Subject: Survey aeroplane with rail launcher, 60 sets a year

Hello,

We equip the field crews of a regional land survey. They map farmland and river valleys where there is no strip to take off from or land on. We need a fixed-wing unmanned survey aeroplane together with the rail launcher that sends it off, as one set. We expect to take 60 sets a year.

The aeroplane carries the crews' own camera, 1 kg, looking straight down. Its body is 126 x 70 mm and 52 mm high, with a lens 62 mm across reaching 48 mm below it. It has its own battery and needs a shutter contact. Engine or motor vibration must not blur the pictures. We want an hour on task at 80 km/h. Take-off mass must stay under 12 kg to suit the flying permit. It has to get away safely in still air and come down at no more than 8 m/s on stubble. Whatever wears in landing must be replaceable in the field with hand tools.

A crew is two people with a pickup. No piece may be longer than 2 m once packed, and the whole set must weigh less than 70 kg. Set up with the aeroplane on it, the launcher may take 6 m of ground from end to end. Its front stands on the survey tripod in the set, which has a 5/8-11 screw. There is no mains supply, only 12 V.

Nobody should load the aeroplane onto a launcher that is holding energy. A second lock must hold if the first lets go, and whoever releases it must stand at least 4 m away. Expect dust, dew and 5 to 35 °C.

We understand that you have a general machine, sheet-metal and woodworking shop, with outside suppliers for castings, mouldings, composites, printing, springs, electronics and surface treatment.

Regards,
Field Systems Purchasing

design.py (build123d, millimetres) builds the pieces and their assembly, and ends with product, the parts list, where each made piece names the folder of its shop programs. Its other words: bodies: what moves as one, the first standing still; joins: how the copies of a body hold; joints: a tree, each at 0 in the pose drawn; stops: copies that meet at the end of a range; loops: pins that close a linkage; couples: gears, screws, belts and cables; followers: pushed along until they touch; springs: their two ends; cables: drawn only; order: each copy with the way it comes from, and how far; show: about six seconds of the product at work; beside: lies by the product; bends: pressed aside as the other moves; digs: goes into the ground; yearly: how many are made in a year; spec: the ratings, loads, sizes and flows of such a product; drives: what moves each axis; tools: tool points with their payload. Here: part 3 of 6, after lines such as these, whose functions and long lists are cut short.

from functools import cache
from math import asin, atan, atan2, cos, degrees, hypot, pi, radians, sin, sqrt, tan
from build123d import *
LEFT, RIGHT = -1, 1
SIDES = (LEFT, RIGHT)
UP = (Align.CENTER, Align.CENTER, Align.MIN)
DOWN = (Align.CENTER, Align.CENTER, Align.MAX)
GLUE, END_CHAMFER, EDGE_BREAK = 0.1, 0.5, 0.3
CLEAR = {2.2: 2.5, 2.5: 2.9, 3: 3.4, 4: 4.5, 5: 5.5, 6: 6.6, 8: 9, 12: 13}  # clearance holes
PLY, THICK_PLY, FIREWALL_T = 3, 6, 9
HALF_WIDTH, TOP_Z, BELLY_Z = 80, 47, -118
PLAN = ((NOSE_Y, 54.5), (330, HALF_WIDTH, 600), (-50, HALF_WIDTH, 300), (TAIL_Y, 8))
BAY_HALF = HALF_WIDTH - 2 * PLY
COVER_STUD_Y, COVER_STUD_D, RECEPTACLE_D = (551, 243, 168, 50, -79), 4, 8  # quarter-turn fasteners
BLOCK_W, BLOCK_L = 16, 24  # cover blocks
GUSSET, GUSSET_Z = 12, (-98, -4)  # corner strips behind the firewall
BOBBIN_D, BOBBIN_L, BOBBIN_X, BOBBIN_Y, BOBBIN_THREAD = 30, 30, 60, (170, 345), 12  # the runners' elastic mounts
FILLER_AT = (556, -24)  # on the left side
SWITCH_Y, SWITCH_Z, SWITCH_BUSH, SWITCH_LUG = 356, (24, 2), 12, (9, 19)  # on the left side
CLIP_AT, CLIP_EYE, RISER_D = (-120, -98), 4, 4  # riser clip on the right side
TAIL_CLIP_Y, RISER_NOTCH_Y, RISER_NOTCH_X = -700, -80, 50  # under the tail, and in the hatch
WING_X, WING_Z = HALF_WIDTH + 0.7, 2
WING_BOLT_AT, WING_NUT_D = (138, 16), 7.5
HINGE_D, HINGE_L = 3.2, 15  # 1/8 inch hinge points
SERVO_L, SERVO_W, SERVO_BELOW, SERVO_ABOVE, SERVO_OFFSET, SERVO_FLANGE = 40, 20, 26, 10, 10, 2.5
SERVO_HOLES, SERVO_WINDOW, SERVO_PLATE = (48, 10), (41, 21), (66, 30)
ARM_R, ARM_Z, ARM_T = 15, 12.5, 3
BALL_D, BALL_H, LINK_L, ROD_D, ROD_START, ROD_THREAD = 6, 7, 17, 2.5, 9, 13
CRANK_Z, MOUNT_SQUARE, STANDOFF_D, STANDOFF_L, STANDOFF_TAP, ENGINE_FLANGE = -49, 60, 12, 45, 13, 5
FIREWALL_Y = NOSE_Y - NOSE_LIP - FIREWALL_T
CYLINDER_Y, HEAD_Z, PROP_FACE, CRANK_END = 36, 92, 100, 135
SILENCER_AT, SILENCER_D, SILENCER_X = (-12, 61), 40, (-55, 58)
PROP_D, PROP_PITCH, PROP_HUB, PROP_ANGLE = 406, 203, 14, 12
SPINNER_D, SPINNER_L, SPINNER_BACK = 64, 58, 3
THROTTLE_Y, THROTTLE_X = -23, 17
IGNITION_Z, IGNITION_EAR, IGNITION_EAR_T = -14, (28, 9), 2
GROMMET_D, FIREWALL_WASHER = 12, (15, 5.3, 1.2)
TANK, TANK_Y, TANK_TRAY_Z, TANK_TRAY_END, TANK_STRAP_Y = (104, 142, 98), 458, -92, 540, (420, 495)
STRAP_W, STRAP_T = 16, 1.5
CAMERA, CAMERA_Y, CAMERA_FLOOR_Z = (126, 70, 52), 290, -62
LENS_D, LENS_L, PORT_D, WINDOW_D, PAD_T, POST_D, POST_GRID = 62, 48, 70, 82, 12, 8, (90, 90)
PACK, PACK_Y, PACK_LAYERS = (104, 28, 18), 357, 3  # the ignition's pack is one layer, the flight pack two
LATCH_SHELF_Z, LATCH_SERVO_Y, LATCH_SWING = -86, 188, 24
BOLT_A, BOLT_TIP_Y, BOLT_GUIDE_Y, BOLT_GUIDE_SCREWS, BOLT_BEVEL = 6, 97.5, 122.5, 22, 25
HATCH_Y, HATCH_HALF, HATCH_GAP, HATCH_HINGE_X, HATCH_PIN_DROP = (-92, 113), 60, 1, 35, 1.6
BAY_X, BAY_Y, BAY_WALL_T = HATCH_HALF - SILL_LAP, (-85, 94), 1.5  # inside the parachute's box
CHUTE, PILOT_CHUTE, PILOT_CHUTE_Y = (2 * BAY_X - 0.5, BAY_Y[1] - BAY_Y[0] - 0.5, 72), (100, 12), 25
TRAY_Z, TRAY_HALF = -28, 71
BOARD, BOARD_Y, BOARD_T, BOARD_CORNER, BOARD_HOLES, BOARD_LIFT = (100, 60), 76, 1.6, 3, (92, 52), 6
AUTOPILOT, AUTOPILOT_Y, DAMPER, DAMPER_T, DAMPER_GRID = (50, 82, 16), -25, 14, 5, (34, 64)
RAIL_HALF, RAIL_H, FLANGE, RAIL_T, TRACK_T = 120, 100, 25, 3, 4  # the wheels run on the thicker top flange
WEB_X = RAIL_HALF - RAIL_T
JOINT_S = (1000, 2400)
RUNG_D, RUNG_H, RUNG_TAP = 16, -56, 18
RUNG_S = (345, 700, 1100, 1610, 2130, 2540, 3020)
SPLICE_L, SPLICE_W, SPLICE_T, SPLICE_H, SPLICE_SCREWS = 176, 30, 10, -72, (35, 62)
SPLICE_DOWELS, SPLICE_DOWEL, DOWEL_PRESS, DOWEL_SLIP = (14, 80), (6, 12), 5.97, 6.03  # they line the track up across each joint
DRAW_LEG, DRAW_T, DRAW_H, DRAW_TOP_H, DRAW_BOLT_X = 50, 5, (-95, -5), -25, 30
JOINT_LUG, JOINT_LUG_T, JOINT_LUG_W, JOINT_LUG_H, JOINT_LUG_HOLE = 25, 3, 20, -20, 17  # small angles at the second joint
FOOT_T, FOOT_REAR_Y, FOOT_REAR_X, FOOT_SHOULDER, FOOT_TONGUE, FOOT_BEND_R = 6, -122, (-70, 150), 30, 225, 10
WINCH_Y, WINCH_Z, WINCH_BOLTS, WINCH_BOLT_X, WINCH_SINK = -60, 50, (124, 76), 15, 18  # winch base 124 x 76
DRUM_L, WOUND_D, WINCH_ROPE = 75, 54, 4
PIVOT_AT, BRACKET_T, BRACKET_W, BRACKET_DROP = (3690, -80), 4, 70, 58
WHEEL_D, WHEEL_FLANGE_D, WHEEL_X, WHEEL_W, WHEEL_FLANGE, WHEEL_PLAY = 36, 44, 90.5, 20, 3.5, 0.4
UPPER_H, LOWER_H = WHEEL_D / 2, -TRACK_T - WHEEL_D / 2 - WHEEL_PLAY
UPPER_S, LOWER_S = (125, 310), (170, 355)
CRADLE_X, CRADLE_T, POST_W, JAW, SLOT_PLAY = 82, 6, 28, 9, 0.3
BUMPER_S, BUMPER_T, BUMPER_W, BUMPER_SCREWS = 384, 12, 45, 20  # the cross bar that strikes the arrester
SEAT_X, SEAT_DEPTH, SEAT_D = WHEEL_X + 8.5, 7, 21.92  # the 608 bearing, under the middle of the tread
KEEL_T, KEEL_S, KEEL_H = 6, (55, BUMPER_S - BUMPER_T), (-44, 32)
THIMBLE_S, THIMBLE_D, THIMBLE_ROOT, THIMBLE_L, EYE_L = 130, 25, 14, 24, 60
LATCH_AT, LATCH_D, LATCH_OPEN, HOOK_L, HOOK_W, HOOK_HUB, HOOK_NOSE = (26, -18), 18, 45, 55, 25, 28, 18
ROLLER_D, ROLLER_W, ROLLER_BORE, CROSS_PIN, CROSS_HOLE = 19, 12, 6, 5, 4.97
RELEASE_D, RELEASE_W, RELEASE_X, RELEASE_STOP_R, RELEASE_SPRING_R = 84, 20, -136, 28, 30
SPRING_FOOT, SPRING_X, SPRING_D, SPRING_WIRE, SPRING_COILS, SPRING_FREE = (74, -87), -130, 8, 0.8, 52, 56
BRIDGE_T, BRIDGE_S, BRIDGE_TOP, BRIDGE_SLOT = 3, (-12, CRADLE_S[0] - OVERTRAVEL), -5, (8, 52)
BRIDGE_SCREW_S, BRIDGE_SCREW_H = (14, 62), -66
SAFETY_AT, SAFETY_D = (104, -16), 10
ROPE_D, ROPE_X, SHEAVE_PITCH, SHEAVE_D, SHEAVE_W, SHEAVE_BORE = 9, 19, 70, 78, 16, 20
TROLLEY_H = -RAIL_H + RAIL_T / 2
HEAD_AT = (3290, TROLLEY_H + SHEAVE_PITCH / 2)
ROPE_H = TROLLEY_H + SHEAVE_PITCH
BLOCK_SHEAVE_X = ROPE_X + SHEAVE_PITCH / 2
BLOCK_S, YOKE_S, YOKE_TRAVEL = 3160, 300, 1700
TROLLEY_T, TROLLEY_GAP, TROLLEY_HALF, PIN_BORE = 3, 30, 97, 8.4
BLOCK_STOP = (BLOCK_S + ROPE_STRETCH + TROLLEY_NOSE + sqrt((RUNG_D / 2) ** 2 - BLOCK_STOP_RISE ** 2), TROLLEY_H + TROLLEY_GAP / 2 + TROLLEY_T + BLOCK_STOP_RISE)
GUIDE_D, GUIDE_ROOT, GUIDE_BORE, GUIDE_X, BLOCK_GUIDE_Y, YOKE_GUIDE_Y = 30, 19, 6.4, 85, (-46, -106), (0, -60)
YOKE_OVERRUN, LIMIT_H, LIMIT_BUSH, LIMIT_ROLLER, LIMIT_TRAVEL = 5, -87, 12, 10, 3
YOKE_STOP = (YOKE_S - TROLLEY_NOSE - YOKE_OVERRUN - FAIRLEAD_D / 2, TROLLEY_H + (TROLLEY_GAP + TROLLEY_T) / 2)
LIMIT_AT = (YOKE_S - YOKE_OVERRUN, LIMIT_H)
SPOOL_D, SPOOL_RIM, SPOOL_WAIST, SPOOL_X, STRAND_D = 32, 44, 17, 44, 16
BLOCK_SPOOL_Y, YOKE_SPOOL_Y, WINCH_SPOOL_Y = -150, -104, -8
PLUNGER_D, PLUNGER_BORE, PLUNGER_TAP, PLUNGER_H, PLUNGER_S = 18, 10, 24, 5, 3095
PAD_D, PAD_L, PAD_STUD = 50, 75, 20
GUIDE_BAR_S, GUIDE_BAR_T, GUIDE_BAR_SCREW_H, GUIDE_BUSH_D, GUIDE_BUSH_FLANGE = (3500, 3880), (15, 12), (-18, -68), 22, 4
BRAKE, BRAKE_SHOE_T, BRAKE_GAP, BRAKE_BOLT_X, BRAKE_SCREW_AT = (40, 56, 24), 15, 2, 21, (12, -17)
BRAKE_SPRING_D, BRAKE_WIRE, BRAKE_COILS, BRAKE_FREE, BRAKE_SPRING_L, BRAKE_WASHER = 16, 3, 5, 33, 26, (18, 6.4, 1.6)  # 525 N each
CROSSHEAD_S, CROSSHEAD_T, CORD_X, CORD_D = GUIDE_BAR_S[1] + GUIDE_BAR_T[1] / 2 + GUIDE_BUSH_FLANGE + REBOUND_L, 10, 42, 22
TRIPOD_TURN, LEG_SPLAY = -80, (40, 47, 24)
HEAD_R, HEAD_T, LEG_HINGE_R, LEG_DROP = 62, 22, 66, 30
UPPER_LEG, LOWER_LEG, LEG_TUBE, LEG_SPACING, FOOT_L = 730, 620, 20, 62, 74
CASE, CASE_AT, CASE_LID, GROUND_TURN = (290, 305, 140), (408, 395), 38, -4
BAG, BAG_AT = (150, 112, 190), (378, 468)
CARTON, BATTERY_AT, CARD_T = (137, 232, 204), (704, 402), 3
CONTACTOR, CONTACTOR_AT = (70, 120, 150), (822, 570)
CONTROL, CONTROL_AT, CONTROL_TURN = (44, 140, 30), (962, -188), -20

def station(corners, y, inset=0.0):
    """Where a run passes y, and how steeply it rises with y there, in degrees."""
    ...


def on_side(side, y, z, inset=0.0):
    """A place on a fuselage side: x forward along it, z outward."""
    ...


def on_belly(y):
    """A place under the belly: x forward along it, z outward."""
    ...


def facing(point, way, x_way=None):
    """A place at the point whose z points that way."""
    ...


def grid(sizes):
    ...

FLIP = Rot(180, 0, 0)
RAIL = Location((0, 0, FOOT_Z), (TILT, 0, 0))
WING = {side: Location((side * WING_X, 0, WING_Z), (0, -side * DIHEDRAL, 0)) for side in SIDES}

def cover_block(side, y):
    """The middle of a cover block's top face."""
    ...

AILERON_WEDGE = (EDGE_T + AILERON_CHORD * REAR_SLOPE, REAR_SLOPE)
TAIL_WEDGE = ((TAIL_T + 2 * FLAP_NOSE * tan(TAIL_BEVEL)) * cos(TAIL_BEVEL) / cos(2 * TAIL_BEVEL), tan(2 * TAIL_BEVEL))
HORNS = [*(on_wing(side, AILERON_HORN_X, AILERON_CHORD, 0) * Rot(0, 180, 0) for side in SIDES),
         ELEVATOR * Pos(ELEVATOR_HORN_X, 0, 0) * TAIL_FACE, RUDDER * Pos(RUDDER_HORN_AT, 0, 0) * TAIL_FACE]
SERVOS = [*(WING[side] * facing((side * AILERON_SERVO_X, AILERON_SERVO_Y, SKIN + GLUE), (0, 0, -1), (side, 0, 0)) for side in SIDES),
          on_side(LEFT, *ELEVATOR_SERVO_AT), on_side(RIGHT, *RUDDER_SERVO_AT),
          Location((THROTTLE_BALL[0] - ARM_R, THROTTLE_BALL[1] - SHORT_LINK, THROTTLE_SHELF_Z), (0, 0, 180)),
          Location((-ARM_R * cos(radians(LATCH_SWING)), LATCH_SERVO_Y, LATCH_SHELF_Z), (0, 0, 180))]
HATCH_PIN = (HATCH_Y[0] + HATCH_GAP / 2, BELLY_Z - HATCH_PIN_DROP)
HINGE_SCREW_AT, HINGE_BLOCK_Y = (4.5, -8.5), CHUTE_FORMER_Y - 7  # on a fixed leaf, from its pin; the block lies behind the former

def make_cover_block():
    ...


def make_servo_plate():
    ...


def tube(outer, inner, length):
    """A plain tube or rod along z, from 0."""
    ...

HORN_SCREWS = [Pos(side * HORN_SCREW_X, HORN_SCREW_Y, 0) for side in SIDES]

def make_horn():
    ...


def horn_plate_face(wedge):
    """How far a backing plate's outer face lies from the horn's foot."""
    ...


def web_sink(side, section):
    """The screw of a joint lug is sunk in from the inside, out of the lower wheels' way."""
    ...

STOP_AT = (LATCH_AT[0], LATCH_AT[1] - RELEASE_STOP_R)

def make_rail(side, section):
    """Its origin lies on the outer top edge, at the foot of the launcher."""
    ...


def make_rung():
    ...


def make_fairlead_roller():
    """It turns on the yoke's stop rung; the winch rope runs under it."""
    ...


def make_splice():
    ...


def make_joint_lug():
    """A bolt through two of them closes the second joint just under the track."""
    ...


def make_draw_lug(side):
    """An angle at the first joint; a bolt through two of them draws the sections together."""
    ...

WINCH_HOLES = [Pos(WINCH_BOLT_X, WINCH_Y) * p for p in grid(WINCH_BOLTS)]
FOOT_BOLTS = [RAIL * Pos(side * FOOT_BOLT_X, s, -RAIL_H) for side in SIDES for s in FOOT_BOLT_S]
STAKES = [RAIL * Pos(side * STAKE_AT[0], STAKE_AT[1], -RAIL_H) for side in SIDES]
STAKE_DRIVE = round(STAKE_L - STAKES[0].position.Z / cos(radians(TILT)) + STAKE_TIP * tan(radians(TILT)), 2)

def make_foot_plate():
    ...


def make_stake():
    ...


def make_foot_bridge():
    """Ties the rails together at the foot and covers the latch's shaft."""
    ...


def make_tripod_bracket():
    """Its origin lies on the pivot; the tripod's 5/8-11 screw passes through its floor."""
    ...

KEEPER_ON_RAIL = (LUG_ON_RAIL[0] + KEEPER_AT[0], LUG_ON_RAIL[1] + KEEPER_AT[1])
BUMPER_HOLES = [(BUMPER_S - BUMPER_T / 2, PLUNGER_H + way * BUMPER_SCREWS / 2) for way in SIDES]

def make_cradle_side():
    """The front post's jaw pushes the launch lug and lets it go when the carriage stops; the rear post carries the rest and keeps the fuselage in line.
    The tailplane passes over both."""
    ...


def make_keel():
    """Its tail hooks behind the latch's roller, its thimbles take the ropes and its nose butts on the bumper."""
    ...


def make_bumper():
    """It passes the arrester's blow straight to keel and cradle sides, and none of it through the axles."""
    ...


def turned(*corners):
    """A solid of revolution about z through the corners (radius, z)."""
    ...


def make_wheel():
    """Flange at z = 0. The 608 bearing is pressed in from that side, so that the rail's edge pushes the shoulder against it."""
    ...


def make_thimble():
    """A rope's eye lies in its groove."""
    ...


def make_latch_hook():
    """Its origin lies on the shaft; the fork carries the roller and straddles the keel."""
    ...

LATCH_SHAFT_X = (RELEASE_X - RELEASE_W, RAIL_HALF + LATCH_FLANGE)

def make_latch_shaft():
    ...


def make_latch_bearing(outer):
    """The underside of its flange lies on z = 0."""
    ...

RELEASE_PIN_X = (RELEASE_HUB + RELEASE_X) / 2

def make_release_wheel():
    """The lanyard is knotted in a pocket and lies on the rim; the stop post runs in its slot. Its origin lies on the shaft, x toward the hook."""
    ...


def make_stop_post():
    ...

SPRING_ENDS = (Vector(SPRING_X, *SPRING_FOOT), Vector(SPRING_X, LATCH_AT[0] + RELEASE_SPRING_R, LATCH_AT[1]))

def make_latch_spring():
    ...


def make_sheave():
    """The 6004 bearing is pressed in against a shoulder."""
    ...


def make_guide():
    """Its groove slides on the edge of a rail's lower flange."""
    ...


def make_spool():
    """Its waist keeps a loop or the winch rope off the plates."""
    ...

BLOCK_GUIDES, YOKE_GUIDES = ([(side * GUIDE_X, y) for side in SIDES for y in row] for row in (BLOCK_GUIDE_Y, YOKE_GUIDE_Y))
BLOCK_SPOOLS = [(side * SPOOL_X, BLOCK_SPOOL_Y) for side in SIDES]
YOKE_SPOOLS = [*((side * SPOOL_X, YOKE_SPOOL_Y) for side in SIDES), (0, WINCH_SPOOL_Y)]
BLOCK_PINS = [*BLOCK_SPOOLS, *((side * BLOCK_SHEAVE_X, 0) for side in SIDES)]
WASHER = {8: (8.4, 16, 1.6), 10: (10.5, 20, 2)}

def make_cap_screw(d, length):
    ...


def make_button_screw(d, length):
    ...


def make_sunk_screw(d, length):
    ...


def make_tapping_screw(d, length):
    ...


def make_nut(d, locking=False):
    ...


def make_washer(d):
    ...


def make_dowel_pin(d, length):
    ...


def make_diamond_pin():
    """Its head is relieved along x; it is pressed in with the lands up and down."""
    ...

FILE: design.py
def rounded_box(sizes, radius, edge=0):
    """Stands on z = 0."""
    with BuildPart() as part:
        with BuildSketch():
            RectangleRounded(sizes[0], sizes[1], radius)
        extrude(amount=sizes[2])
        if edge:
            fillet(part.edges().filter_by(Plane.XY), edge)
    return part.part


# ======== Bought for the aircraft

def make_servo_case():
    """Its origin lies on the output shaft, in the face that it is screwed to."""
    with BuildPart() as part:
        with BuildSketch(Plane.XY.offset(-SERVO_BELOW)), Locations((SERVO_OFFSET, 0)):
            RectangleRounded(SERVO_L, SERVO_W, 2)
        extrude(amount=SERVO_BELOW + SERVO_ABOVE)
        with BuildSketch(), Locations((SERVO_OFFSET, 0)):
            RectangleRounded(54, SERVO_W - 1, 2)
            with GridLocations(*SERVO_HOLES, 2, 2):
                Circle(CLEAR[2.2] / 2, mode=Mode.SUBTRACT)
        extrude(amount=SERVO_FLANGE)
        Cylinder(6.5, SERVO_ABOVE + 1.5, align=UP)
        Cylinder(3.05, ARM_Z, align=UP, mode=Mode.SUBTRACT)
    return part.part


def make_servo_shaft():
    with BuildPart() as part:
        with Locations((0, 0, GLUE)):
            Cylinder(3, ARM_Z + 2 - GLUE, align=UP)
        with Locations((0, 0, ARM_Z + 2)):
            Hole(1.5, 7)
    return part.part


def make_servo_arm():
    with BuildPart() as part:
        with BuildSketch():
            Circle(5.5)
            SlotCenterPoint((ARM_R / 2, 0), (ARM_R, 0), 7)
            Circle(1.6, mode=Mode.SUBTRACT)
            with Locations((ARM_R, 0)):
                Circle(ROD_D / 2, mode=Mode.SUBTRACT)
        extrude(amount=ARM_T)
        Cylinder(3, 2, align=UP, mode=Mode.SUBTRACT)
    return part.part


def make_link_ball():
    with BuildPart() as part:
        Sphere(BALL_D / 2)
        Cylinder(1.9, BALL_H)
        Hole(ROD_D / 2 + 0.05)
    return part.part


def make_ball_link():
    with BuildPart() as part:
        Cylinder(4.3, 2.6)
        with Locations(Location((3, 0, 0), (0, 90, 0))):
            Cone(1.3, 2.5, 4, align=UP)
        with Locations(Location((7, 0, 0), (0, 90, 0))):
            Cylinder(2.5, LINK_L - 7, align=UP)
        with Locations(Location((LINK_L, 0, 0), (0, 90, 0))):
            Hole(ROD_D / 2, LINK_L - 7.5)
        Sphere(BALL_D / 2 + 0.08, mode=Mode.SUBTRACT)
    return part.part


def make_hinge_point(moving):
    """One half of a pinned hinge about x: the fixed tongue points forward, the moving fork back."""
    way = -1 if moving else 1
    with BuildPart() as part:
        with Locations(facing((0, way * 1.9, 0), (0, way, 0))):
            Cylinder(HINGE_D / 2, HINGE_L - 1.9, align=UP)
        with BuildSketch(Plane.YZ):
            SlotCenterPoint((way * 1.2, 0), (0, 0), 2.2)
        extrude(amount=1.1 if moving else 0.45, both=True)
        if moving:
            Box(1, 3.8, 4, mode=Mode.SUBTRACT)
        Cylinder(0.5 if moving else 0.55, 2, rotation=(0, 90, 0), mode=Mode.ADD if moving else Mode.SUBTRACT)
    return part.part


def make_hatch_hinge(moving):
    """One leaf of a flat hinge about x: the moving leaf points forward."""
    way = 1 if moving else -1
    with BuildPart() as part:
        with Locations((0, way * 2, HATCH_PIN_DROP)):
            Box(16, 13, 1, align=(Align.CENTER, Align.MIN if moving else Align.MAX, Align.MAX))
        with BuildSketch(Plane.YZ):
            Circle(HATCH_PIN_DROP - 0.1)
            with Locations((way * 1.5, HATCH_PIN_DROP - 0.55)):
                Rectangle(3, 0.9)
        extrude(amount=8 if moving else 3.9, both=True)
        if moving:
            Box(8, 4, 4, mode=Mode.SUBTRACT)
        else:
            with Locations(*((side * HINGE_SCREW_AT[0], HINGE_SCREW_AT[1], 0) for side in SIDES)):
                Cylinder(CLEAR[2.2] / 2, 4, mode=Mode.SUBTRACT)
        Cylinder(0.6 if moving else 0.65, 16, rotation=(0, 90, 0), mode=Mode.ADD if moving else Mode.SUBTRACT)
    return part.part


ALONG_Y = Rot(-90, 0, 0)
ALONG_X = Rot(0, 90, 0)
MOUNTS = [Pos(p.position.X, 0, p.position.Y) * ALONG_Y for p in grid((MOUNT_SQUARE, MOUNT_SQUARE))]
BARREL_Z = 32


def make_crankcase():
    """The engine's origin lies on the crank, in the rear face of its mount."""
    with BuildPart() as part:
        with Locations(ALONG_Y):
            add(turned((0, 0), (26, 0), (26, 56), (17, 66), (14, PROP_FACE - 10.5), (6.05, PROP_FACE - 10.5), (6.05, 20), (0, 20)))
        with BuildSketch(Plane.XZ):
            for turn in (45, -45):
                SlotCenterToCenter(MOUNT_SQUARE * 2 ** 0.5, 14, rotation=turn)
            with GridLocations(MOUNT_SQUARE, MOUNT_SQUARE, 2, 2):
                Circle(CLEAR[5] / 2, mode=Mode.SUBTRACT)
        extrude(amount=-ENGINE_FLANGE)
        with BuildSketch(Plane.XY.offset(12)), Locations((0, CYLINDER_Y)):
            RectangleRounded(44, 44, 8)
        extrude(amount=BARREL_Z - 12)
    return part.part


def make_cylinder():
    with BuildPart() as part:
        with Locations((0, CYLINDER_Y, BARREL_Z)):
            Cylinder(19, HEAD_Z - BARREL_Z - 4, align=UP)
        with Locations(*((0, CYLINDER_Y, z) for z in range(BARREL_Z + 12, HEAD_Z - 6, 5))):
            Cylinder(27, 1.8, align=UP)
        with BuildSketch(Plane.XY.offset(HEAD_Z - 10)), Locations((0, CYLINDER_Y)):
            with GridLocations(6, 1, 7, 1):
                Rectangle(2, 60)
            Circle(26, mode=Mode.INTERSECT)
            Circle(8)
        extrude(amount=10)
        with Locations((0, CYLINDER_Y - 28, SILENCER_AT[1])):
            Box(30, 12, 18, align=(Align.CENTER, Align.MIN, Align.CENTER))
    return part.part


def make_silencer():
    with BuildPart() as part:
        with Locations(Pos(SILENCER_X[0], *SILENCER_AT) * ALONG_X):
            Cylinder(SILENCER_D / 2, SILENCER_X[1] - SILENCER_X[0], align=UP)
        fillet(part.edges().filter_by(GeomType.CIRCLE), 4)
        with Locations((0, CYLINDER_Y - 28, SILENCER_AT[1])):
            Box(30, 10, 18, align=(Align.CENTER, Align.MAX, Align.CENTER))
        with Locations((-17, *SILENCER_AT)):
            Cylinder(8, 60, align=UP)
            Cylinder(7, 60, align=UP, mode=Mode.SUBTRACT)
    return part.part


def make_plug_cap():
    with BuildPart() as part:
        with Locations((0, CYLINDER_Y, HEAD_Z)):
            Cylinder(7, 22, align=UP)
        fillet(part.edges().sort_by(Axis.Z)[-1], 4)
        with Locations(Pos(0, CYLINDER_Y, HEAD_Z + 13) * Rot(0, -90, 0)):
            Cylinder(4.5, 18, align=UP)
    return part.part


def make_carburettor():
    with BuildPart() as part:
        Box(30, 38, 30, align=(Align.CENTER, Align.MAX, Align.CENTER))
        with Locations(Pos(0, -38, 0) * Rot(90, 0, 0)):
            Hole(6, 8)
        with Locations((0, THROTTLE_Y, -15)):
            Cylinder(12, 4, align=DOWN)
        with Locations(Pos(15, THROTTLE_Y, 0) * ALONG_X):
            Hole(2.55, 20)
    return part.part


def make_throttle_lever():
    with BuildPart() as part:
        with BuildSketch(Plane.YZ.offset(THROTTLE_X)):
            SlotCenterPoint((0, ARM_R / 2), (0, 0), 8)
            with Locations((0, ARM_R)):
                Circle(ROD_D / 2, mode=Mode.SUBTRACT)
        extrude(amount=ARM_T)
        with Locations(Pos(THROTTLE_X, 0, 0) * ALONG_X):
            Cylinder(2.5, THROTTLE_X + 4.9, align=DOWN)
    return part.part


def make_crankshaft():
    """Its origin lies in the face of the propeller driver."""
    end = CRANK_END - PROP_FACE
    return turned((0, 20.1 - PROP_FACE), (6, 20.1 - PROP_FACE), (6, -10), (17, -10), (17, 0), (5, 0), (5, end), (2, end), (2, end - 12), (0, end - 12))


BLADE = ((14, 22, 11), (41, 28, 7.5), (68, 32, 5.5), (95, 33, 4.2), (122, 31, 3.3), (149, 27, 2.6), (176, 20, 2), (PROP_D / 2, 10, 1.2))  # radius, chord, thickness


def make_propeller():
    """Right-handed: it turns clockwise, seen from the tail."""
    with BuildPart() as blade:
        for radius, chord, thickness in BLADE:
            with BuildSketch(Plane((radius, 0, PROP_HUB / 2), (0, 1, 0), (1, 0, 0))):
                Ellipse(chord / 2, thickness / 2, rotation=min(degrees(atan(PROP_PITCH / (2 * pi * radius))), radius * 0.5))
        loft(ruled=True)
    with BuildPart() as part:
        Cylinder(20, PROP_HUB, align=UP)
        with PolarLocations(0, 2):
            add(blade.part)
        Hole(5.05)
    return part.part


def make_spinner_back():
    return tube(SPINNER_D, 10.1, SPINNER_BACK)


SPINNER_SEAT, SPINNER_BOSS = SPINNER_L - 14, CRANK_END - PROP_FACE - SPINNER_BACK


def make_spinner():
    with BuildPart() as part:
        with BuildSketch(Plane.XZ):
            with BuildLine():
                outer = ThreePointArc((SPINNER_D / 2, 0), (24, 28), (4.5, SPINNER_L))
                inner = ThreePointArc((SPINNER_D / 2 - 1.5, 0), (25, 21.5), (14, SPINNER_SEAT - 2))
                Line(outer @ 0, inner @ 0)
                Polyline(outer @ 1, (4, SPINNER_L), (4, SPINNER_SEAT), (2.2, SPINNER_SEAT), (2.2, SPINNER_BOSS), (4.5, SPINNER_BOSS), (4.5, SPINNER_SEAT - 2), inner @ 1)
            make_face()
        revolve()
        Box(2 * SPINNER_D, 29, PROP_HUB + 2, align=UP, mode=Mode.SUBTRACT)
    return part.part


FILL_RISE = 7


def make_tank():
    with BuildPart() as part:
        add(rounded_box(TANK, 10, 9))
        with Locations((0, 0, 1.2)):
            add(rounded_box([size - 2.4 for size in TANK], 8.8, 7.8), mode=Mode.SUBTRACT)
        with Locations(Pos(0, TANK[1] / 2 - 1, 0.62 * TANK[2]) * ALONG_Y):
            Cylinder(13, 8, align=UP)
            with Locations((-6, 0), (6, 0), (0, -FILL_RISE)):  # feed, vent and fill
                Cylinder(2, 16, align=UP)
                Cylinder(1.5, 40, mode=Mode.SUBTRACT)
    return part.part


def make_filler():
    """With its plug in; the flange lies on z = 0."""
    return turned((0, 5), (5, 5), (5, 2), (8, 2), (8, 0), (SWITCH_BUSH / 2, 0), (SWITCH_BUSH / 2, -8), (2, -8), (2, -16), (0, -16))


def make_strap(width, height, radius):
    """A closed strap about y; its inside stands on z = 0."""
    with BuildPart() as part:
        for more, mode in ((STRAP_T, Mode.ADD), (0, Mode.SUBTRACT)):
            with BuildSketch(Plane.XZ) as outline:
                with Locations((0, height / 2)):
                    Rectangle(width + 2 * more, height + 2 * more)
                fillet(outline.vertices().group_by(Axis.Y)[-1], radius + more)
            extrude(amount=STRAP_W / 2, both=True, mode=mode)
    return part.part


def make_camera():
    """It looks down; its origin lies in the lens mount."""
    with BuildPart() as part:
        add(rounded_box(CAMERA, 8, 3))
        with Locations(FLIP):
            add(turned((0, 0), (LENS_D / 2 - 2, 0), (LENS_D / 2 - 2, 2), (LENS_D / 2, 4), (LENS_D / 2, LENS_L), (LENS_D / 2 - 5, LENS_L), (LENS_D / 2 - 9, LENS_L - 5), (0, LENS_L - 3)))
    return part.part


def make_window():
    return tube(WINDOW_D, 0, 3)


def with_sockets(sizes, sockets):
    """An electronic unit; a socket is (x, y, length, width), sunk in its top."""
    with BuildPart() as part:
        add(rounded_box(sizes, 3, 1))
        for x, y, length, width in sockets:
            with Locations((x, y, sizes[2])):
                Box(length, width, 8, mode=Mode.SUBTRACT)
    return part.part


def make_autopilot():
    return with_sockets(AUTOPILOT, [(0, 33, 36, 8), *((side * 14, y, 12, 4) for side in SIDES for y in (-26, -14, -2))])


RECEIVER, DATA_LINK, AIRSPEED, IGNITION, GPS = (26, 46, 14), (28, 54, 11), (20, 24, 10), (44, 28, 20), (30, 30, 9)


def make_receiver():
    return with_sockets(RECEIVER, [(0, 15, 20, 8)])


def make_data_link():
    with BuildPart() as part:
        add(with_sockets(DATA_LINK, [(0, 20, 12, 4)]))
        with Locations((0, -20, DATA_LINK[2])):
            Cylinder(4, 52, align=UP)
    return part.part


def make_airspeed_sensor():
    return with_sockets(AIRSPEED, [(0, -6, 8, 4)])


def make_ignition():
    with BuildPart() as part:
        add(with_sockets(IGNITION, [(12, 0, 8, 6)]))
        with BuildSketch(), Locations((0, IGNITION_EAR[1])):
            SlotCenterToCenter(2 * IGNITION_EAR[0], 8)
            with GridLocations(2 * IGNITION_EAR[0], 1, 2, 1):
                Circle(CLEAR[3] / 2, mode=Mode.SUBTRACT)
        extrude(amount=IGNITION_EAR_T)
    return part.part


def make_gps():
    return rounded_box(GPS, 5, 2)


def make_pitot():
    """Hangs from z = 0 and points forward."""
    with BuildPart() as part:
        with BuildSketch():
            SlotOverall(34, 16, rotation=90)
        extrude(amount=-2)
        with BuildSketch():
            Ellipse(4, 10)
        extrude(amount=-34)
        with Locations(Pos(0, 0, -30) * ALONG_Y):
            Cylinder(2, 95, align=UP)
        Hole(2.5, 30)
    return part.part


def make_pack(layers):
    return rounded_box((*PACK[:2], layers * PACK[2]), 3, 2)


def make_parachute():
    return rounded_box(CHUTE, 16, 14)


def make_pilot_chute():
    """Folded flat round its spring, which throws the freed hatch open and leaps into the airstream; it then draws the canopy out of its bag."""
    with BuildPart() as part:
        Cylinder(PILOT_CHUTE[0] / 2, PILOT_CHUTE[1], align=UP)
        fillet(part.edges().filter_by(GeomType.CIRCLE), 3)
    return part.part


COVER_STUD_L = PLY + GLUE + BLOCK_W + 3


def make_cover_stud():
    """A coin in its slot turns it; its cross pin and the receptacle's ramp are left out"""
    with BuildPart() as part:
        add(turned((0, -COVER_STUD_L), (COVER_STUD_D / 2, -COVER_STUD_L), (COVER_STUD_D / 2, 0), (4, 0), (4, 0.8), (3, 1.8), (0, 1.8)))
        with Locations((0, 0, 1.8)):
            Box(8, 1.4, 2, mode=Mode.SUBTRACT)
    return part.part


def make_stud_receptacle():
    """Bonded into a cover block from below, up to its flange at z = 0."""
    bore, rim = COVER_STUD_D / 2, RECEPTACLE_D / 2
    return turned((bore, -1), (rim + 2, -1), (rim + 2, 0), (rim, 0), (rim, BLOCK_W - 1), (bore, BLOCK_W - 1))


def make_skid_mount():
    """Its stud points up from z = 0."""
    rim = BOBBIN_D / 2
    return turned((0, BOBBIN_THREAD), (3, BOBBIN_THREAD), (3, 0), (rim, 0), (rim, -BOBBIN_L), (3, -BOBBIN_L), (3, BOBBIN_THREAD - BOBBIN_L), (0, BOBBIN_THREAD - BOBBIN_L))


CAMERA_SCREW_L = 10


def make_camera_screw():
    return turned((0, -CAMERA_SCREW_L), (2, -CAMERA_SCREW_L), (2, 0), (4, 0), (4, 6), (8, 6), (8, 9.5), (0, 9.5))

def make_grommet():
    bore, neck, rim = GROMMET_D / 2 - 2, GROMMET_D / 2, GROMMET_D / 2 + 1
    return turned((bore, -2), (rim, -2), (rim, 0), (neck, 0), (neck, FIREWALL_T), (rim, FIREWALL_T), (rim, FIREWALL_T + 2), (bore, FIREWALL_T + 2))


def make_wing_nut():
    """A T-nut: its flange lies on z = 0, its barrel goes down through the root rib."""
    return turned((3, 1.2), (8.5, 1.2), (8.5, 0), (WING_NUT_D / 2, 0), (WING_NUT_D / 2, 0.5 - THICK_PLY), (3, 0.5 - THICK_PLY))


WING_BOLT_L, WING_WASHER_T = 20, 2


def make_wing_bolt():
    with BuildPart() as part:
        Cylinder(3, WING_BOLT_L, align=DOWN)
        Cylinder(6, 8, align=UP)
        with BuildSketch(Plane.XY.offset(8)):
            Circle(11)
            with PolarLocations(12, 10):
                Circle(2, mode=Mode.SUBTRACT)
        extrude(amount=5)
    return part.part


# ======== Bought for the launcher

WINCH_BASE, WINCH_END, GEAR_X, MOTOR_END = 8, -DRUM_L / 2 - 5, (DRUM_L / 2 + 5, 128), 172


def make_winch():
    """Base, end plate, gear housing and motor; its origin lies on the drum's axis, in the middle."""
    floor = FOOT_T - WINCH_Z
    with BuildPart() as part:
        with BuildSketch(Plane.XY.offset(floor)), Locations((WINCH_BOLT_X, 0)):
            RectangleRounded(WINCH_BOLTS[0] + 18, WINCH_BOLTS[1] + 18, 6)
        extrude(amount=WINCH_BASE)
        for (start, end), half, top in (((WINCH_END - 6, WINCH_END), 40, 38), (GEAR_X, 44, 48)):
            with BuildSketch(Plane.YZ.offset(start)) as cheek:
                Polygon((-half, floor), (half, floor), (half, top - 20), (half - 22, top), (22 - half, top), (-half, top - 20), align=None)
                fillet([v for v in cheek.vertices() if v.Y > 0], 12)
            extrude(amount=end - start)
        with Locations(Pos(GEAR_X[1], 0, 0) * ALONG_X):
            add(turned((0, 0), (36, 0), (36, MOTOR_END - GEAR_X[1] - 5), (32, MOTOR_END - GEAR_X[1]), (10, MOTOR_END - GEAR_X[1]), (8, MOTOR_END - GEAR_X[1] + 4), (0, MOTOR_END - GEAR_X[1] + 4)))
        with Locations(Pos(WINCH_END - 6, 0, 0) * ALONG_X):
            Cylinder(15, 14, align=DOWN)
        with Locations(*(Pos(MOTOR_END, y, z) * ALONG_X for y, z in WINCH_STUDS)):
            Cylinder(4, 12, align=UP)
        Cylinder(12.1, DRUM_L + 18, rotation=(0, 90, 0), mode=Mode.SUBTRACT)
        with Locations(*(Pos(WINCH_BOLT_X, 0, floor) * p * FLIP for p in grid(WINCH_BOLTS))):
            Hole(4, 12)
    return part.part


WINCH_STUDS = ((-12, -22), (20, 10))


def make_drum():
    """With its wound rope."""
    half = DRUM_L / 2
    turns = [(WOUND_D / 2 - k % 2 * 1.5, -half + k * DRUM_L / 36) for k in range(37)]
    return turned((0, -half - 8.8), (12, -half - 8.8), (12, -half - 4), (35, -half - 4), (35, -half), *turns, (35, half), (35, half + 4), (12, half + 4), (12, half + 8.8), (0, half + 8.8))


def make_roller(outer):
    return tube(ROLLER_D, 12.1, ROLLER_W - 1) if outer else tube(12, ROLLER_BORE, ROLLER_W)


SAFETY_IN = 2 * RAIL_HALF + 10


def make_safety_pin():
    """It passes through both rails and both cradle sides. Its head bears on z = 0; the ring stands up."""
    with BuildPart() as part:
        add(turned((0, -SAFETY_IN), (3.5, -SAFETY_IN), (SAFETY_D / 2, 2 - SAFETY_IN), (SAFETY_D / 2, 0), (7.5, 0), (7.5, 12), (0, 12)))
        with Locations(Location((19, 0, 21), (90, 0, 0))):
            Torus(18.5, 1.5)
    return part.part


def make_lock_screw():
    """A red thumb screw at the second joint."""
    with BuildPart() as part:
        Cylinder(4, 12, align=DOWN)
        Cylinder(8, 8, align=UP)
        with BuildSketch(Plane.XY.offset(8)) as star:
            Circle(16)
            with PolarLocations(18, 6):
                Circle(5, mode=Mode.SUBTRACT)
            fillet(star.vertices(), 1.5)
        extrude(amount=10)
    return part.part


# The limit switch's roller rides up on a guide of the yoke: its middle lies so far inside the web's outer face when cocked, and when pressed right in
LIMIT_REACH = RAIL_HALF - GUIDE_X - sqrt(((GUIDE_D + LIMIT_ROLLER) / 2) ** 2 - YOKE_OVERRUN ** 2)
LIMIT_HOME = RAIL_HALF - GUIDE_X - (GUIDE_D + LIMIT_ROLLER) / 2 - 0.5
LIMIT_STEM, LIMIT_NOSE, LIMIT_BODY = 24, 9, (30, 16, 42)


def make_limit_switch():
    """Its shoulder lies on z = 0, its threaded nose points down."""
    with BuildPart() as part:
        add(rounded_box(LIMIT_BODY, 3))
        Cylinder(LIMIT_BUSH / 2, LIMIT_NOSE, align=DOWN)
        with Locations((0, 0, LIMIT_STEM - LIMIT_HOME)):
            Cylinder(3.55, LIMIT_STEM, align=DOWN, mode=Mode.SUBTRACT)
            Cylinder(4.55, LIMIT_TRAVEL + 2, align=DOWN, mode=Mode.SUBTRACT)
    return part.part


def make_limit_plunger():
    """Its origin lies in the middle of the roller, which is drawn in one with it"""
    with BuildPart() as part:
        Cylinder(3.5, LIMIT_STEM, align=UP)
        Cylinder(LIMIT_ROLLER / 2, 4, rotation=(90, 0, 0))
        with Locations((0, 0, LIMIT_STEM)):
            Cylinder(4.5, 2, align=DOWN)
    return part.part


LOOP_L = BLOCK_S + BLOCK_SPOOL_Y - YOKE_S + YOKE_SPOOL_Y


def make_elastic():
    """A latex loop as stretched, from the spool at z = 0 to the other."""
    with BuildPart() as part:
        with BuildLine(Plane.XZ) as path:
            radius = (SPOOL_D + STRAND_D) / 2
            Line((radius, 0), (radius, LOOP_L))
            ThreePointArc((radius, LOOP_L), (0, LOOP_L + radius), (-radius, LOOP_L))
            Line((-radius, LOOP_L), (-radius, 0))
            ThreePointArc((-radius, 0), (0, -radius), (radius, 0))
        with BuildSketch(), Locations((radius, 0)):
            Circle(STRAND_D / 2)
        sweep()
    return part.part


CORD_L, CORD_STUD, CORD_SLEEVE = CROSSHEAD_S - GUIDE_BAR_S[0] - GUIDE_BAR_T[0] / 2, 42, 28


def make_shock_cord():
    return tube(CORD_D, 0, CORD_L - 2 * CORD_SLEEVE)


def make_cord_end():
    """The sleeve that is swaged on a shock cord; its nut draws the cord to its preload along the stud."""
    return turned((0, -CORD_STUD), (4, -CORD_STUD), (4, 0), (CORD_D / 2 + 1, 0), (CORD_D / 2 + 1, CORD_SLEEVE - 1), (CORD_D / 2, CORD_SLEEVE), (0, CORD_SLEEVE))


def make_plunger_pad():
    return turned((0, 0), (PAD_D / 2 - 4, 0), (PAD_D / 2, 8), (PAD_D / 2, PAD_L), (6, PAD_L), (6, PAD_L + PAD_STUD), (0, PAD_L + PAD_STUD))


def make_plunger_knob():
    with BuildPart() as part:
        Cylinder(4, CROSSHEAD_T, align=DOWN)
        Cone(10, 7, 34, align=UP)
        with Locations((0, 0, 46)):
            Sphere(18)
    return part.part


PIVOT = Pos((RAIL * Pos(0, *PIVOT_AT)).position)
TRIPOD = PIVOT * Location((0, 0, -BRACKET_DROP), (0, 0, TRIPOD_TURN))
# A leg hangs down its own -z; its x points outward
LEGS = [TRIPOD * Rot(0, 0, 120 * k) * Location((LEG_HINGE_R, 0, -LEG_DROP), (0, -splay, 0)) for k, splay in enumerate(LEG_SPLAY)]
LEG_L = [(leg.position.Z - 0.5 * sin(radians(splay))) / cos(radians(splay)) for leg, splay in zip(LEGS, LEG_SPLAY)]
SCREW_D, TRIPOD_NUT = 15.875, (23.8, 14)


def make_tripod_head():
    with BuildPart() as part:
        with BuildSketch() as plan:
            RegularPolygon(HEAD_R - 14, 3, major_radius=False, rotation=60)
            fillet(plan.vertices(), 30)
        extrude(amount=-HEAD_T)
        with PolarLocations(LEG_HINGE_R, 3), Locations((-10, 0, -LEG_DROP + 6)):
            Box(40, 36, 32)
        Cylinder(SCREW_D / 2, BRACKET_T + TRIPOD_NUT[1] + 2, align=UP)
        with Locations((0, 0, -HEAD_T)):
            Cylinder(12, 70, align=DOWN)
    return part.part


def make_tripod_nut():
    with BuildPart() as part:
        with BuildSketch():
            RegularPolygon(TRIPOD_NUT[0] / 2, 6, major_radius=False)
            Circle(SCREW_D / 2, mode=Mode.SUBTRACT)
        extrude(amount=TRIPOD_NUT[1])
    return part.part


CAP_L, CLAMP_L = 62, 40


def make_leg_cap():
    with BuildPart() as part:
        with BuildSketch(Plane.XY.offset(12)):
            SlotCenterToCenter(LEG_SPACING, LEG_TUBE + 8, rotation=90)
        extrude(amount=-CAP_L - 12)
        with Locations((0, 0, -36)):
            Box(60, 36, 60, align=UP, mode=Mode.SUBTRACT)
    return part.part


def make_leg_tube():
    return tube(LEG_TUBE, LEG_TUBE - 3, UPPER_LEG - CAP_L - CLAMP_L)


def make_leg_clamp():
    with BuildPart() as part:
        with BuildSketch():
            SlotCenterToCenter(LEG_SPACING, LEG_TUBE + 12, rotation=90)
            RectangleRounded(LEG_TUBE - 2, 34, 6, mode=Mode.SUBTRACT)
        extrude(amount=CLAMP_L)
    return part.part


def make_lower_leg():
    with BuildPart() as part:
        with BuildSketch():
            RectangleRounded(LEG_TUBE - 2, 34, 6)
            RectangleRounded(LEG_TUBE - 5, 31, 4.5, mode=Mode.SUBTRACT)
        extrude(amount=LOWER_LEG)
    return part.part


def make_leg_runner():
    with BuildPart() as part:
        with BuildSketch():
            RectangleRounded(LEG_TUBE + 6, LEG_SPACING - 6, 4)
            with GridLocations(1, LEG_SPACING, 1, 2):
                Circle(LEG_TUBE / 2 + 0.1, mode=Mode.SUBTRACT)
        extrude(amount=18)
    return part.part


def make_leg_foot():
    """A spike with a step for the boot; its point lies at the origin."""
    with BuildPart() as part:
        with BuildSketch():
            Circle(0.5)
        with BuildSketch(Plane.XY.offset(FOOT_L - 30)):
            Ellipse(13, 21)
        loft()
        with BuildSketch(Plane.XY.offset(FOOT_L - 30)):
            RectangleRounded(28, 44, 8)
        extrude(amount=30)
        with Locations((12, 0, FOOT_L - 24)):
            Box(46, 30, 8, align=(Align.MIN, Align.CENTER, Align.CENTER))
    return part.part


# ======== What stands on the ground

CASE_PLACE = Location((*CASE_AT, 0), (0, 0, GROUND_TURN))
BATTERY_PLACE = Location((*BATTERY_AT, 0), (0, 0, GROUND_TURN))
CORNER, CASE_TRIM, CASE_RECESS = 24, 16, 2.5


def make_case():
    """Aluminium-edged, with its lid shut."""
    core = [size - 4 for size in CASE]
    with BuildPart() as part:
        with Locations((0, 0, CASE[2] / 2)):
            Box(*core)
            for axis in range(3):
                Box(*(size + 10 if k == axis else size - 2 * CASE_TRIM for k, size in enumerate(core)), mode=Mode.SUBTRACT)
            Box(*(size - 2 * CASE_RECESS for size in core))
        with Locations((0, 0, CASE[2] - CASE_LID - 6), (0, 0, CASE[2] - CASE_LID + 6)):
            Box(core[0] + 1, core[1] + 1, 11)
        with Locations((0, 0, CASE[2] / 2)):
            Box(*(size - 10 for size in core), mode=Mode.SUBTRACT)
    return part.part


def make_case_corner():
    """It caps the corner that points along +x, +y and +z."""
    with BuildPart() as part:
        Box(CORNER, CORNER, CORNER, align=Align.MAX)
        fillet([e for e in part.edges() if min(e.center()) > -CORNER + 1], 4)
        with Locations((-2, -2, -2)):
            Box(CORNER, CORNER, CORNER, align=Align.MAX, mode=Mode.SUBTRACT)
    return part.part


def make_case_latch():
    with BuildPart() as part:
        add(rounded_box((34, 52, 2), 4))
        Cylinder(3, 34, rotation=(0, 90, 0), align=(Align.MAX, Align.CENTER, Align.CENTER))
        with Locations((0, -12, 2)):
            Box(22, 16, 3, align=UP)
    return part.part


def make_bag():
    return rounded_box(BAG, 36, 18)


def make_carton():
    with BuildPart() as part:
        Box(*CARTON, align=UP)
        with Locations((0, 0, CARD_T)):
            Box(CARTON[0] - 2 * CARD_T, CARTON[1] - 2 * CARD_T, CARTON[2], align=UP, mode=Mode.SUBTRACT)
    return part.part


BATTERY, POST_AT = (130, 196, 182), ((-34, -76), (-34, 76))  # size U1


def make_battery():
    with BuildPart() as part:
        add(rounded_box(BATTERY, 5))
        with Locations((18, 0, BATTERY[2])):
            Box(56, 170, 8, align=UP)
        with Locations(*((*at, BATTERY[2]) for at in POST_AT)):
            Cylinder(8, 18, align=UP)
    return part.part


def make_battery_clamp():
    """A sprung clip on a post; its handles point along y."""
    with BuildPart() as part:
        Cylinder(12, 12, align=UP)
        with BuildSketch(Plane.YZ):
            Polygon((6, 2), (78, 18), (78, 34), (6, 12), align=None)
        extrude(amount=8, both=True)
        Hole(8)
    return part.part


CONTACTOR_STUDS = [(0, y) for y in (-42, -14, 14, 42)]


def make_contactor():
    with BuildPart() as part:
        add(rounded_box(CONTACTOR, 10, 4))
        with Locations(*((*at, CONTACTOR[2]) for at in CONTACTOR_STUDS)):
            Cylinder(4, 14, align=UP)
    return part.part


def make_boot():
    """The red rubber cap that is pushed over a live M8 stud."""
    return turned((3.85, 0), (11, 0), (11, 14), (7, 20), (0, 20), (0, 14), (3.85, 14))


def make_hand_control():
    return rounded_box(CONTROL, 14, 8)


def make_rocker():
    with BuildPart() as part:
        with BuildSketch(Plane.YZ):
            Polygon((-18, 0), (18, 0), (18, 7), (0, 4), (-18, 7), align=None)
        extrude(amount=9, both=True)
    return part.part


# ======== Where each copy stands


def outward(side, x, s, h):
    """A place on the rail at x from the middle, its z pointing to that side."""
    return RAIL * facing((side * x, s, h), (side, 0, 0), (0, 1, 0))


def up(place, distance):
    return place * Pos(0, 0, distance)


def under(place, distance):
    """So far down the place's z, and turned over."""
    return place * Pos(0, 0, -distance) * FLIP


RUNGS = [*((s, RUNG_H) for s in RUNG_S), BLOCK_STOP, YOKE_STOP, PIVOT_AT]
SPLICE_HOLES = [[(side, joint + way * s) for side in SIDES for way in SIDES for s in SPLICE_SCREWS] for joint in JOINT_S]
DOWELS, DIAMOND_PINS = ([outward(side, RAIL_HALF - SPLICE_DOWEL[1], joint + way * s, SPLICE_H) for side in SIDES for joint in JOINT_S for way in SIDES] for s in SPLICE_DOWELS)
LOCK_S = JOINT_S[1] + SPLICE_SCREWS[0]
JOINT_LUGS = [RAIL * Location((side * RAIL_HALF, JOINT_S[1], JOINT_LUG_H), (90 - 90 * way, 90 - 90 * side, 0)) for side in SIDES for way in SIDES]
JOINT_LUG_SCREWS = [RAIL * Pos(side * RAIL_HALF, 0, 0) * web_sink(side, section) for side in SIDES for section in (1, 2)]
JOINT_BOLTS = [RAIL * facing((side * (RAIL_HALF + JOINT_LUG_HOLE), JOINT_S[1] - JOINT_LUG_T, JOINT_LUG_H), (0, -1, 0)) for side in SIDES]
DRAW_BOLTS = [RAIL * facing((side * (RAIL_HALF + DRAW_BOLT_X), JOINT_S[0] - DRAW_T, DRAW_TOP_H), (0, -1, 0)) for side in SIDES]
BRIDGE_SCREWS = [outward(side, RAIL_HALF, s, BRIDGE_SCREW_H) for side in SIDES for s in BRIDGE_SCREW_S]
LATCH = RAIL * Pos(0, *LATCH_AT) * Plane.YZ.location
ROLLER = LATCH * Pos(HOOK_L, 0, 0)
WINCH = Pos(0, WINCH_Y, WINCH_Z)
WHEELS = [outward(side, WHEEL_X, s, h) for row, h in ((UPPER_S, UPPER_H), (LOWER_S, LOWER_H)) for s in row for side in SIDES]
BEARINGS = [up(wheel, SEAT_X - WHEEL_X) for wheel in WHEELS]
THIMBLES = [outward(side, KEEL_T / 2, THIMBLE_S, ROPE_H) for side in SIDES]
KEEPERS = [outward(side, CRADLE_X + CRADLE_T, *KEEPER_ON_RAIL) for side in SIDES]
BLOCK = RAIL * Pos(0, BLOCK_S, TROLLEY_H - TROLLEY_GAP / 2)
YOKE = RAIL * Location((0, YOKE_S, TROLLEY_H - TROLLEY_GAP / 2), (0, 0, 180))
GUIDES = [*(BLOCK * Pos(*at) for at in BLOCK_GUIDES), *(YOKE * Pos(*at) for at in YOKE_GUIDES)]
SPOOLS = [*(BLOCK * Pos(*at) for at in BLOCK_SPOOLS), *(YOKE * Pos(*at) for at in YOKE_SPOOLS)]
TROLLEY_PINS = [*(BLOCK * Pos(*at) for at in BLOCK_PINS), *SPOOLS[2:]]
LIMIT = outward(LEFT, RAIL_HALF, *LIMIT_AT)
FAIRLEAD = outward(RIGHT, 0, *YOKE_STOP)
SHEAVES = [*(outward(side, ROPE_X, *HEAD_AT) for side in SIDES), *(BLOCK * Pos(side * BLOCK_SHEAVE_X, 0, TROLLEY_GAP / 2) for side in SIDES)]
LOOPS = [RAIL * facing((side * SPOOL_X, YOKE_S - YOKE_SPOOL_Y, TROLLEY_H), (0, 1, 0), (1, 0, 0)) for side in SIDES]
PLUNGER = RAIL * facing((0, 0, PLUNGER_H), (0, 1, 0), (-1, 0, 0))  # its z is the distance up the rail
CORDS = [PLUNGER * Pos(side * CORD_X, 0, GUIDE_BAR_S[0] + GUIDE_BAR_T[0] / 2) for side in SIDES]
GUIDE_BAR_SCREWS = [[outward(side, RAIL_HALF, s, h) for s in GUIDE_BAR_S for h in GUIDE_BAR_SCREW_H] for side in SIDES]
BRAKE_PLACE = RAIL * Location((0, GUIDE_BAR_S[1] - (GUIDE_BAR_T[1] + BRAKE[0]) / 2, PLUNGER_H), (0, 0, 90))
BRAKE_BOLTS = [BRAKE_PLACE * Pos(0, side * BRAKE_BOLT_X, 0) for side in SIDES]
BRAKE_SPRINGS = [under(place, BRAKE_GAP / 2 + BRAKE[2] + BRAKE_WASHER[2]) for place in BRAKE_BOLTS]
CASE_CORNERS = [CASE_PLACE * Pos(0, 0, CASE[2] / 2) * flip * Location((sx * CASE[0] / 2, sy * CASE[1] / 2, CASE[2] / 2), (0, 0, turn))
                for flip in (Pos(), FLIP) for sx, sy, turn in ((1, 1, 0), (-1, 1, 90), (-1, -1, 180), (1, -1, 270))]
RED_CLAMP, BLACK_CLAMP = (BATTERY_PLACE * Location((*post, CARD_T + BATTERY[2] + 4), (0, 0, turn)) for post, turn in zip(POST_AT, (0, -150)))
CONTACTOR_PLACE = Location((*CONTACTOR_AT, 0), (0, 0, GROUND_TURN))
CONTROL_PLACE = Location((*CONTROL_AT, 0), (0, 0, CONTROL_TURN))

GUSSETS = [Pos(side * station(PLAN, FIREWALL_Y, PLY)[0], FIREWALL_Y, sum(GUSSET_Z) / 2) * Rot(0, 90 - 90 * side, 0) for side in SIDES]
BLOCKS = [cover_block(side, y) for side in SIDES for y in COVER_STUD_Y]
POSTS = [Pos(0, CAMERA_Y, CAMERA_FLOOR_Z) * p for p in grid(POST_GRID)]
SKID_MOUNTS = [Pos(side * BOBBIN_X, y, BELLY_Z) for side in SIDES for y in BOBBIN_Y]
RISER_CLIPS = [on_side(RIGHT, *CLIP_AT), on_belly(TAIL_CLIP_Y)]
FILLER = on_side(LEFT, *FILLER_AT)
IGNITION_SCREWS = [facing((side * IGNITION_EAR[0], FIREWALL_Y + FIREWALL_T, IGNITION_Z + IGNITION_EAR[1]), (0, 1, 0)) for side in SIDES]
CHUTE_PLACE = Pos(0, sum(BAY_Y) / 2, BELLY_Z + PLY + PILOT_CHUTE[1])
BOARD_POSTS = [Pos(0, BOARD_Y, TRAY_Z) * p for p in grid(BOARD_HOLES)]
HATCH_HINGES = [Pos(side * HATCH_HINGE_X, *HATCH_PIN) for side in SIDES]
BOLT_GUIDE = Pos(0, BOLT_GUIDE_Y, LATCH_SHELF_Z)
SERVO_SCREWS = [servo * Pos(SERVO_OFFSET, 0, SERVO_FLANGE) * p for servo in SERVOS for p in grid(SERVO_HOLES)]
WEDGES = (AILERON_WEDGE, AILERON_WEDGE, TAIL_WEDGE, TAIL_WEDGE)
HORN_SCREW_PLACES = [under(horn * screw, horn_plate_face(wedge)) for horn, wedge in zip(HORNS, WEDGES) for screw in HORN_SCREWS]
SWITCHES = [on_side(LEFT, SWITCH_Y, z) for z in SWITCH_Z]
WING_BOLT_X = WING_X - BAY_HALF + WING_WASHER_T - 0.5


def along_span(side, x, y, z):
    """A place in a wing panel whose z points out along the span."""
    return WING[side] * facing((side * x, y, z), (side, 0, 0))


if __name__ == "__main__":
    rung, splice, wheel, sheave, guide, spool = make_rung(), make_splice(), make_wheel(), make_sheave(), make_guide(), make_spool()
    case, shaft, arm, ball, link = make_servo_case(), make_servo_shaft(), make_servo_arm(), make_link_ball(), make_ball_link()
    hinge_tongue, hinge_fork, horn, block, plate = make_hinge_point(False), make_hinge_point(True), make_horn(), make_cover_block(), make_servo_plate()
    assembly = Compound(children=[
        RAIL * Pos(-RAIL_HALF, 0, 0) * make_rail(LEFT, 0),  # Left foot rail-1
        RAIL * Pos(-RAIL_HALF, 0, 0) * make_rail(LEFT, 1),  # Left middle rail-1
        RAIL * Pos(-RAIL_HALF, 0, 0) * make_rail(LEFT, 2),  # Left head rail-1
        RAIL * Pos(RAIL_HALF, 0, 0) * make_rail(RIGHT, 0),  # Right foot rail-1
        RAIL * Pos(RAIL_HALF, 0, 0) * make_rail(RIGHT, 1),  # Right middle rail-1
        RAIL * Pos(RAIL_HALF, 0, 0) * make_rail(RIGHT, 2),  # Right head rail-1
        *[outward(RIGHT, -WEB_X, *at) * rung for at in RUNGS],  # Rung
        FAIRLEAD * make_fairlead_roller(),  # Fairlead roller-1
        *[outward(side, RAIL_HALF, *at) * make_button_screw(8, 16) for side in SIDES for at in (*RUNGS[:-1], HEAD_AT)],  # Rung screw
        *[outward(side, WEB_X, joint, SPLICE_H) * splice for side in SIDES for joint in JOINT_S],  # Splice
        *[place * make_dowel_pin(*SPLICE_DOWEL) for place in DOWELS],  # Splice dowel
        *[place * make_diamond_pin() for place in DIAMOND_PINS],  # Diamond pin
        *[RAIL * Location((side * RAIL_HALF, JOINT_S[0], 0), (0, 0, 90 + 90 * side)) * make_draw_lug(LEFT) for side in SIDES],  # Left draw lug
        *[RAIL * Location((side * RAIL_HALF, JOINT_S[0], 0), (0, 0, 90 - 90 * side)) * make_draw_lug(RIGHT) for side in SIDES],  # Right draw lug
        *[outward(side, RAIL_HALF + DRAW_T, s, SPLICE_H) * make_button_screw(8, 16) for side, s in SPLICE_HOLES[0]],  # Draw lug screw
        *[outward(side, RAIL_HALF, s, SPLICE_H) * make_button_screw(8, 12) for side, s in SPLICE_HOLES[1] if s != LOCK_S],  # Splice screw
        *[outward(side, RAIL_HALF, LOCK_S, SPLICE_H) * make_lock_screw() for side in SIDES],  # Lock screw
        *[place * make_cap_screw(8, 25) for place in DRAW_BOLTS],  # Draw bolt
        *[under(place, 2 * DRAW_T) * make_nut(8, True) for place in DRAW_BOLTS],  # Draw nut
        *[place * make_joint_lug() for place in JOINT_LUGS],  # Joint lug
        *[place * make_sunk_screw(4, 12) for place in JOINT_LUG_SCREWS],  # Joint lug screw
        *[under(place, RAIL_T + JOINT_LUG_T) * make_nut(4, True) for place in JOINT_LUG_SCREWS],  # Joint lug nut
        *[place * make_cap_screw(4, 12) for place in JOINT_BOLTS],  # Joint bolt
        *[under(place, 2 * JOINT_LUG_T) * make_nut(4, True) for place in JOINT_BOLTS],  # Joint nut
        Pos() * make_foot_plate(),  # Foot plate-1
        *[under(place, FOOT_T) * make_button_screw(8, 20) for place in FOOT_BOLTS],  # Foot screw
        *[up(place, RAIL_T) * make_nut(8, True) for place in FOOT_BOLTS],  # Foot nut
        *[up(place, STAKE_DRIVE) * make_stake() for place in STAKES],  # Stake
        RAIL * make_foot_bridge(),  # Foot bridge-1
        *[place * make_button_screw(6, 16) for place in BRIDGE_SCREWS],  # Bridge screw
        *[under(place, RAIL_T + BRIDGE_T) * make_nut(6, True) for place in BRIDGE_SCREWS],  # Bridge nut
        WINCH * make_winch(),  # Winch-1
        WINCH * ALONG_X * make_drum(),  # Winch drum-1
        *[place * FLIP * make_sunk_screw(8, 16) for place in WINCH_HOLES],  # Winch screw
        PIVOT * make_tripod_bracket(),  # Tripod bracket-1
        *[outward(side, RAIL_HALF + BRACKET_T, *PIVOT_AT) * make_cap_screw(8, 20) for side in SIDES],  # Pivot screw
        TRIPOD * make_tripod_head(),  # Tripod head-1
        up(TRIPOD, BRACKET_T) * make_tripod_nut(),  # Tripod nut-1
        *[leg * make_leg_cap() for leg in LEGS],  # Leg cap
        *[leg * Pos(0, side * LEG_SPACING / 2, CLAMP_L - UPPER_LEG) * make_leg_tube() for leg in LEGS for side in SIDES],  # Leg tube
        *[up(leg, -UPPER_LEG) * make_leg_clamp() for leg in LEGS],  # Leg clamp
        *[up(leg, FOOT_L - length) * make_lower_leg() for leg, length in zip(LEGS, LEG_L)],  # Lower leg
        *[up(leg, FOOT_L + LOWER_LEG - length) * make_leg_runner() for leg, length in zip(LEGS, LEG_L)],  # Leg runner
        *[up(leg, -length) * make_leg_foot() for leg, length in zip(LEGS, LEG_L)],  # Leg foot

        LATCH * make_latch_hook(),  # Latch hook-1
        LATCH * make_latch_shaft(),  # Latch shaft-1
        LATCH * make_release_wheel(),  # Release wheel-1
        *[outward(side, RAIL_HALF, *LATCH_AT) * make_latch_bearing(False) for side in SIDES],  # Latch inner ring
        *[outward(side, RAIL_HALF, *LATCH_AT) * make_latch_bearing(True) for side in SIDES],  # Latch outer ring
        *[LATCH * facing((0, -HOOK_HUB / 2, x), (0, 1, 0)) * make_dowel_pin(CROSS_PIN, HOOK_HUB) for x in (0, RELEASE_PIN_X)],  # Cross pin
        up(LATCH, LATCH_SHAFT_X[1]) * make_washer(8),  # Shaft washer-1
        up(LATCH, LATCH_SHAFT_X[1] + WASHER[8][2]) * make_button_screw(8, 12),  # Shaft screw-1
        up(ROLLER, -ROLLER_W / 2) * make_roller(False),  # Roller hub-1
        up(ROLLER, 0.5 - ROLLER_W / 2) * make_roller(True),  # Roller-1
        up(ROLLER, HOOK_W / 2) * make_cap_screw(6, 35),  # Roller screw-1
        under(ROLLER, HOOK_W / 2) * make_nut(6, True),  # Roller nut-1
        outward(LEFT, RAIL_HALF, *STOP_AT) * make_stop_post(),  # Stop post-1
        under(outward(LEFT, RAIL_HALF, *STOP_AT), RAIL_T + BRIDGE_T) * make_cap_screw(5, 16),  # Stop screw-1
        RAIL * facing(SPRING_ENDS[0], SPRING_ENDS[1] - SPRING_ENDS[0]) * Pos(0, 0, 2) * make_latch_spring(),  # Latch spring-1
        outward(LEFT, SPRING_D / 2 + 0.5 - SPRING_X, *SPRING_FOOT) * make_cap_screw(4, 25),  # Spring foot-1
        LATCH * Pos(RELEASE_SPRING_R, 0, SPRING_X + SPRING_D / 2 + 0.5) * make_tapping_screw(4.2, 22),  # Spring peg-1
        *[place * make_nut(4) for place in (outward(LEFT, RAIL_HALF, *SPRING_FOOT), under(outward(LEFT, RAIL_HALF, *SPRING_FOOT), RAIL_T))],  # Spring nut
        RAIL * facing((RAIL_HALF, *SAFETY_AT), (1, 0, 0), (0, 0, 1)) * make_safety_pin(),  # Safety pin-1

        *[RAIL * Pos(side * (CRADLE_X + CRADLE_T / 2), 0, 0) * make_cradle_side() for side in SIDES],  # Cradle side
        RAIL * make_keel(),  # Keel-1
        RAIL * Pos(0, BUMPER_S - BUMPER_T / 2, PLUNGER_H) * make_bumper(),  # Bumper-1
        *[outward(side, CRADLE_X + CRADLE_T, *at) * make_button_screw(6, 16) for side in SIDES for at in BUMPER_HOLES],  # Bumper screw
        *[place * make_thimble() for place in THIMBLES],  # Thimble
        up(THIMBLES[0], THIMBLE_L) * make_cap_screw(8, 65),  # Rope screw-1
        up(THIMBLES[1], THIMBLE_L) * make_nut(8, True),  # Rope nut-1
